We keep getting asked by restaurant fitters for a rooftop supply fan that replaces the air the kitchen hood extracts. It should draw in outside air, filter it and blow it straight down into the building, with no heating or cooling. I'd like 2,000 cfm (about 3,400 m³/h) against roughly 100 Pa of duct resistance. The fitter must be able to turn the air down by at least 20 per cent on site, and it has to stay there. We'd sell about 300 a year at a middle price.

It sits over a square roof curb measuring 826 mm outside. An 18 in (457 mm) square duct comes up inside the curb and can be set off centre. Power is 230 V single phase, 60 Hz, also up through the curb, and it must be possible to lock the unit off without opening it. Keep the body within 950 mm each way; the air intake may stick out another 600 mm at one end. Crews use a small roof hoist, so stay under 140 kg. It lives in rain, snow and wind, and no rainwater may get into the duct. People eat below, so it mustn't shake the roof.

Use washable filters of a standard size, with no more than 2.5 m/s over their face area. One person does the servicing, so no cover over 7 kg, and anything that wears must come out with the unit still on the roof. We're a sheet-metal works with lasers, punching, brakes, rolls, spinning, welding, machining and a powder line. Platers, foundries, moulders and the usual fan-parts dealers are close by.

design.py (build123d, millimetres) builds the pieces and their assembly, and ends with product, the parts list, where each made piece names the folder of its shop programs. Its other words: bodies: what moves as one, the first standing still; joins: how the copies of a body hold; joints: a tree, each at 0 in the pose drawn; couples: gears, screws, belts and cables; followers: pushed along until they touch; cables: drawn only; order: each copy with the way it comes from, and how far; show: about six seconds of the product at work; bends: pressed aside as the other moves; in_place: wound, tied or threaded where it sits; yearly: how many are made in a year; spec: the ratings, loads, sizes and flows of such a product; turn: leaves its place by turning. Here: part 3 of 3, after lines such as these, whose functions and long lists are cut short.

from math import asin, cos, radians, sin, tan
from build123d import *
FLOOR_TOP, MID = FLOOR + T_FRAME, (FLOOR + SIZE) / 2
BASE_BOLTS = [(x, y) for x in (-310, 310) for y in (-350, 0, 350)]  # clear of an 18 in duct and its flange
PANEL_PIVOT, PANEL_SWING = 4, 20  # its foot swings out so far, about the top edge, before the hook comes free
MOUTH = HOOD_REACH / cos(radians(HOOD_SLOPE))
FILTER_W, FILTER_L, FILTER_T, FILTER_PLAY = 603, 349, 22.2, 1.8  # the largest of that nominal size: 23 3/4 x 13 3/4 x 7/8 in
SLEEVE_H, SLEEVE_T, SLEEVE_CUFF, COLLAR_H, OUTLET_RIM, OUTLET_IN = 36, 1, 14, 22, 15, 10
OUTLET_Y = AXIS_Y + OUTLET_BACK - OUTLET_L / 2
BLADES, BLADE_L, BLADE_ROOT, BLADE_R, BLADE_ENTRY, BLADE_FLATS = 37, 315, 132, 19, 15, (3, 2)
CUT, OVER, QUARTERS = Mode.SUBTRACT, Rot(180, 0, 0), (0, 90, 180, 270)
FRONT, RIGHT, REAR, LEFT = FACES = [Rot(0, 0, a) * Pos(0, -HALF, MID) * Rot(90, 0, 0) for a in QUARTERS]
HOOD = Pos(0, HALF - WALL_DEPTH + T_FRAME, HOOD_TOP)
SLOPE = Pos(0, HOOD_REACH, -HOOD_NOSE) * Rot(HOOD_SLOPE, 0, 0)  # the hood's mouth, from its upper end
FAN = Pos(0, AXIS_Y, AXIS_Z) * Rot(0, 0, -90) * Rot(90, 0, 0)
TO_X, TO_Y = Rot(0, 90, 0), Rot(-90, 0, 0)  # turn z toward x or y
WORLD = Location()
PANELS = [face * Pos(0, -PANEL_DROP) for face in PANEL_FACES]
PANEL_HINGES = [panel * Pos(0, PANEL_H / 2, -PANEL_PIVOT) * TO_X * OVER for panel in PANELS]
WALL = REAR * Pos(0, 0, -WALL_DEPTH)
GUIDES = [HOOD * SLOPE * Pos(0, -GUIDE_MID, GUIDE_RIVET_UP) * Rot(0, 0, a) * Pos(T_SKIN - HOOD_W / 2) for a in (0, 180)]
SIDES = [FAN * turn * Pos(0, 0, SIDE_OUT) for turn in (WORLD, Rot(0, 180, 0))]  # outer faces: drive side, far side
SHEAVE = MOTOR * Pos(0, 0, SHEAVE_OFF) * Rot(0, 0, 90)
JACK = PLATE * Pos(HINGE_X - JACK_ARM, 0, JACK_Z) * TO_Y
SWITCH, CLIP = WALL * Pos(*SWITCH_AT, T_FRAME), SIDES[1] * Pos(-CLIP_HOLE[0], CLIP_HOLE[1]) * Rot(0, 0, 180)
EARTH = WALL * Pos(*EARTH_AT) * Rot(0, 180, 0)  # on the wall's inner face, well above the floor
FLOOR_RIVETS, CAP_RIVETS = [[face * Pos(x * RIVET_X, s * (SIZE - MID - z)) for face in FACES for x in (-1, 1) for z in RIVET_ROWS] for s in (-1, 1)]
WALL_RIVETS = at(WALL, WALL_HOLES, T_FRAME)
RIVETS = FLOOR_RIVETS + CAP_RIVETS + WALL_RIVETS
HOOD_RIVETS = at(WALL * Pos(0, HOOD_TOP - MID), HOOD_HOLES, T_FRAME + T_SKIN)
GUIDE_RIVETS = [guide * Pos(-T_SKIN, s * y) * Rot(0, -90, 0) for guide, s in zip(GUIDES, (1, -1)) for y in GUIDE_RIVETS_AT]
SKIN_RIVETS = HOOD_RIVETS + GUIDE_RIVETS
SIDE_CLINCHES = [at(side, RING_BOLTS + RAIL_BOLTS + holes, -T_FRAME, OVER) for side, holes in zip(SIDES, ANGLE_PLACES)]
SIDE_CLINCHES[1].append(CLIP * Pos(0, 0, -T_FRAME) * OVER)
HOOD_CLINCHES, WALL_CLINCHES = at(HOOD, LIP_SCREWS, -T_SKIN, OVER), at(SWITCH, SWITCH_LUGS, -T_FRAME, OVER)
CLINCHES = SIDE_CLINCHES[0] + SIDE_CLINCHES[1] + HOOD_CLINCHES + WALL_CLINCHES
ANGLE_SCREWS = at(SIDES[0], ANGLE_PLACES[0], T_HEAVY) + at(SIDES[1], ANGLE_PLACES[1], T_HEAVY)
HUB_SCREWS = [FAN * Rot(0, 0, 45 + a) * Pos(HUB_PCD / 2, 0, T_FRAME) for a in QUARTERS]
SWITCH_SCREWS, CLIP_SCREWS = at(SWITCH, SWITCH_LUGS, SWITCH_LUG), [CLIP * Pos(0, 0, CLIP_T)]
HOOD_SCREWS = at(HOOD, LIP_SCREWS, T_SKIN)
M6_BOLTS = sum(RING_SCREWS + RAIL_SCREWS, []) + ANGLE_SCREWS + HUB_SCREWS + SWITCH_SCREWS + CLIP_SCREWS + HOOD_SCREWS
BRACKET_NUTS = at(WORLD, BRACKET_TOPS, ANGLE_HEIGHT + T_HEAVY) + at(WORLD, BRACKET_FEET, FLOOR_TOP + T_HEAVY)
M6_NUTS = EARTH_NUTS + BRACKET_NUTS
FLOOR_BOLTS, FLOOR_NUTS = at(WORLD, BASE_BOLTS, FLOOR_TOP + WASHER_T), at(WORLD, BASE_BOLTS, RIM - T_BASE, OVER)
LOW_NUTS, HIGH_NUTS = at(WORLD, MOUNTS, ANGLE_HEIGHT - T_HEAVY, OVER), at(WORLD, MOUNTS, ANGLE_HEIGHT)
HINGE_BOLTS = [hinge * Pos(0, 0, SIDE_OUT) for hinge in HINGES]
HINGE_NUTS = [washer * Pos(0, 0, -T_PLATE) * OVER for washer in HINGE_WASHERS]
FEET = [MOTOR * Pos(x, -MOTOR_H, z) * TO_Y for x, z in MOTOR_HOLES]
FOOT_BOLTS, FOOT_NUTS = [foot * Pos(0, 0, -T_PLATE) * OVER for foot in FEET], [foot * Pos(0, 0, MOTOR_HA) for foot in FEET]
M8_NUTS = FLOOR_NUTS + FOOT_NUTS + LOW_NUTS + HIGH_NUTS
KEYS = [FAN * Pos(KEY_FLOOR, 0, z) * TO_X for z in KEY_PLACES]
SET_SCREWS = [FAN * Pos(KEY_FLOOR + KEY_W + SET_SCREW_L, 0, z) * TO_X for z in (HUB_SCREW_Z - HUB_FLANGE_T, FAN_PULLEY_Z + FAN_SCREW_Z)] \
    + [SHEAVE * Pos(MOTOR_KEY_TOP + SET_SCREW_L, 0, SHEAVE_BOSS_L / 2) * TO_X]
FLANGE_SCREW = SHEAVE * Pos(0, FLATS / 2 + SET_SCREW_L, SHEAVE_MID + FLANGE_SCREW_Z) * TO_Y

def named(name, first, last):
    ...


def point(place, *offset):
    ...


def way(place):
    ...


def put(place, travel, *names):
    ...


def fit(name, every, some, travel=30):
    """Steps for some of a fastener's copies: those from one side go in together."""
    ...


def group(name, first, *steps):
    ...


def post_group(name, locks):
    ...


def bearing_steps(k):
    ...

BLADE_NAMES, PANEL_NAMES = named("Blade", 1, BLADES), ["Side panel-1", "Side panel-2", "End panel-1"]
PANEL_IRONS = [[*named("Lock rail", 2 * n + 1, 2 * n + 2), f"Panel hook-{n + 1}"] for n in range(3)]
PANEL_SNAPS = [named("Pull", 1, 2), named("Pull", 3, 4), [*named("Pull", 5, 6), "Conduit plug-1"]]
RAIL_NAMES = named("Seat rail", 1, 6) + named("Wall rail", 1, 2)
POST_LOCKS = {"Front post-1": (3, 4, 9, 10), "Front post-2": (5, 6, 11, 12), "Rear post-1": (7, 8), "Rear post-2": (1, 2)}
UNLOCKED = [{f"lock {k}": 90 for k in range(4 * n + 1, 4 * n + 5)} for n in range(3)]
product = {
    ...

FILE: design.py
    "order": [
        group("base", ["Base-1"], {"put": named("Corner weld", 1, 4), "in_place": "poured"}),
        group("floor", ["Floor pan-1"], put(WORLD, 30, "Outlet collar-1"), put(WORLD, 30, "Outlet collar-2"), put(WORLD, 30, *RAIL_NAMES[::2]),
              put(OVER, 25, *named("Floor stud", 1, 8)), put(WORLD, 15, "Cable gland-1"), put(OVER, 15, "Gland nut-1")),
        group("cap", ["Roof cap-1"], put(OVER, 30, *RAIL_NAMES[1::2]), {"put": named("Roof sealant", 1, 4), "in_place": "poured"}),
        {"put": ["@base"]}, put(WORLD, 20, "Base seal-1", "Duct seal-1", *named("Packer", 1, len(BASE_BOLTS))), put(WORLD, 30, "@floor"),

        put(WORLD, 20, *named("Sealing washer", 1, len(BASE_BOLTS))), *fit("Bolt M8", FLOOR_BOLTS, FLOOR_BOLTS), *fit("Nut M8", M8_NUTS, FLOOR_NUTS),
        put(WORLD, 30, *[f"{unit} {part}-{k}" for unit in ("Isolator", "Drive isolator") for part in ("plate", "spring", "cap") for k in (1, 2)]),
        put(WORLD, 40, *fit("Nut M8", M8_NUTS, LOW_NUTS)[0]["put"]), put(WORLD, 30, "Outlet seal-1"),
        group("shaft", ["Shaft-1"], put(KEYS[0], 10, "Key-1")),
        group("wheel", ["Centre disc-1"], put(FAN * OVER, BLADE_L / 2 + 20, *BLADE_NAMES), put(FAN, 20, "End ring-1"), put(FAN * OVER, 20, "End ring-2"),
              put(FAN * OVER, 220, "Hub-1"), *fit("Bolt M6", M6_BOLTS, HUB_SCREWS), put(FAN, 420, "@shaft"), put(SET_SCREWS[0], 15, "Set screw-1")),

        group("wrapper", ["Wrapper-1"], put(FAN * TO_Y * OVER, 110, "Cut-off-1")),
        group("far side", ["Far side-1"], *fit("Clinch nut", CLINCHES, SIDE_CLINCHES[1])),
        group("motor", ["Motor plate-1"], put(JACK * OVER, 15, "Plate nut-1"), *fit("Hinge nut", HINGE_NUTS, HINGE_NUTS, 15),
              put(FEET[0], 30, "Motor-1", "Motor cowl-1", "Motor shaft-1"),
              *fit("Motor bolt", FOOT_BOLTS, FOOT_BOLTS, 35), *fit("Nut M8", M8_NUTS, FOOT_NUTS, 11),
              put(SHEAVE, 60, "Motor pulley-1", "Pulley flange-1"), put(SET_SCREWS[2], 15, "Set screw-3"), put(FLANGE_SCREW, 15, "Flange screw-1")),
        group("jack", ["Jack screw-1"], put(JACK * OVER, 110, "Jack nut-1")),
        *[group(f"angle {k}", [f"Mounting angle-{k}"], put(OVER, 25, *named("Angle stud", 2 * k - 1, 2 * k))) for k in (1, 2)],
        group("blower", ["Drive side-1"], *fit("Clinch nut", CLINCHES, SIDE_CLINCHES[0]),
              put(SIDES[1], 30, "@wrapper"), put(SIDES[1], 30, "Jack bridge-1"), put(SIDES[1], 30, "@far side"), put(OVER, 20, "Outlet flange-1"),
              *bearing_steps(1), put(SIDES[1], 520, "@wheel"), *bearing_steps(2),
              put(SIDES[0], 20, "@angle 1"), put(SIDES[1], 20, "@angle 2"), *fit("Bolt M6", M6_BOLTS, ANGLE_SCREWS),
              put(KEYS[1], 10, "Key-2"), put(FAN, 50, "Fan pulley-1"), put(SET_SCREWS[1], 15, "Set screw-2"),
              put(JACK, 80, "@motor"), put(JACK, 50, *named("Hinge washer", 1, 2)), *fit("Hinge bolt", HINGE_BOLTS, HINGE_BOLTS), put(JACK, 90, "@jack"),
              {"put": ["V-belt-1"], "in_place": "wound"},  # endless: laid over the pulleys with the motor lowered
              put(CLIP, 20, "Cable clip-1"), *fit("Bolt M6", M6_BOLTS, CLIP_SCREWS)),
        put(WORLD, 100, "@blower"), *fit("Nut M8", M8_NUTS, HIGH_NUTS),
        put(WORLD, 30, *named("Transport bracket", 1, 4)), *fit("Nut M6", M6_NUTS, BRACKET_NUTS),
        *[post_group(name, locks) for name, locks in POST_LOCKS.items()],
        *[put(WORLD, 90, "@" + name) for name in POST_LOCKS], *fit("Frame rivet", RIVETS, FLOOR_RIVETS),
        {"put": named("Rail sealant", 1, 6), "in_place": "poured"},
        put(WORLD, 90, "@cap"), *fit("Frame rivet", RIVETS, CAP_RIVETS),
        group("wall", ["Inlet wall-1"], *fit("Clinch nut", CLINCHES, WALL_CLINCHES), put(WALL, 25, "Earth stud-1"),
              put(EARTH, 30, "Nut M6-1"), put(EARTH, 30, "Earth lug-1"), put(EARTH, 30, "Nut M6-2")),
        group("intake", ["Hood-1"], *fit("Clinch nut", CLINCHES, HOOD_CLINCHES),
              put(GUIDES[0] * TO_X, 30, "Filter guide-1"), put(GUIDES[1] * TO_X, 30, "Filter guide-2"), *fit("Skin rivet", SKIN_RIVETS, GUIDE_RIVETS),
              put(FRONT, 20, "@wall"), *fit("Skin rivet", SKIN_RIVETS, HOOD_RIVETS)),
        put(REAR, 70, "@intake"), *fit("Frame rivet", RIVETS, WALL_RIVETS),
        put(SWITCH, 30, "Disconnect-1", "Disconnect knob-1"), *fit("Bolt M6", M6_BOLTS, SWITCH_SCREWS),
        put(SLOPE * TO_Y, MOUTH, "Filter-1"), put(SLOPE * TO_Y, MOUTH / 2, "Filter-2"),
        put(REAR, 50, "Hood lip-1"), *fit("Bolt M6", M6_BOLTS, HOOD_SCREWS),
        *[group(f"panel {n + 1}", [name], put(PANELS[n] * OVER, 25, *PANEL_IRONS[n]), put(PANELS[n] * OVER, 45, f"Panel seal-{n + 1}"),
                put(PANELS[n], 25, *PANEL_SNAPS[n])) for n, name in enumerate(PANEL_NAMES)],
        *[{**put(PANELS[n], 60, f"@panel {n + 1}"), "turn": {"at": point(hinge), "axis": way(hinge), "angle": PANEL_SWING}}
          for n, hinge in enumerate(PANEL_HINGES)],  # hooked in and swung home with their cams open, which are then shut
    ],
    "show": [
        {"move": UNLOCKED[0], "seconds": 0.6}, {"move": {"panel 1.turn": PANEL_SWING}, "seconds": 0.5}, {"move": {"panel 1.slide": 600}, "seconds": 0.7},
        {"move": {"switch": 90}, "seconds": 0.3}, {"move": {"motor": 2160}, "seconds": 2.5, "steady": True}, {"move": {"switch": 0}, "seconds": 0.3},
        {"move": {"panel 1.slide": 0}, "seconds": 0.6}, {"move": {"panel 1.turn": 0}, "seconds": 0.4}, {"move": dict.fromkeys(UNLOCKED[0], 0), "seconds": 0.5},
    ],
    "spec": {
        "volts": 230, "watts": 1100, "loads": [{"joint": "wheel", "newton_metres": 12}],
        "flows": [{"of": "air", "bar": 0.003, "in": point(HOOD * SLOPE, 0, -MOUTH / 2, 2 * FILTER_T), "out": [0, OUTLET_Y, FLOOR_TOP + COLLAR_H]}],
    },
}
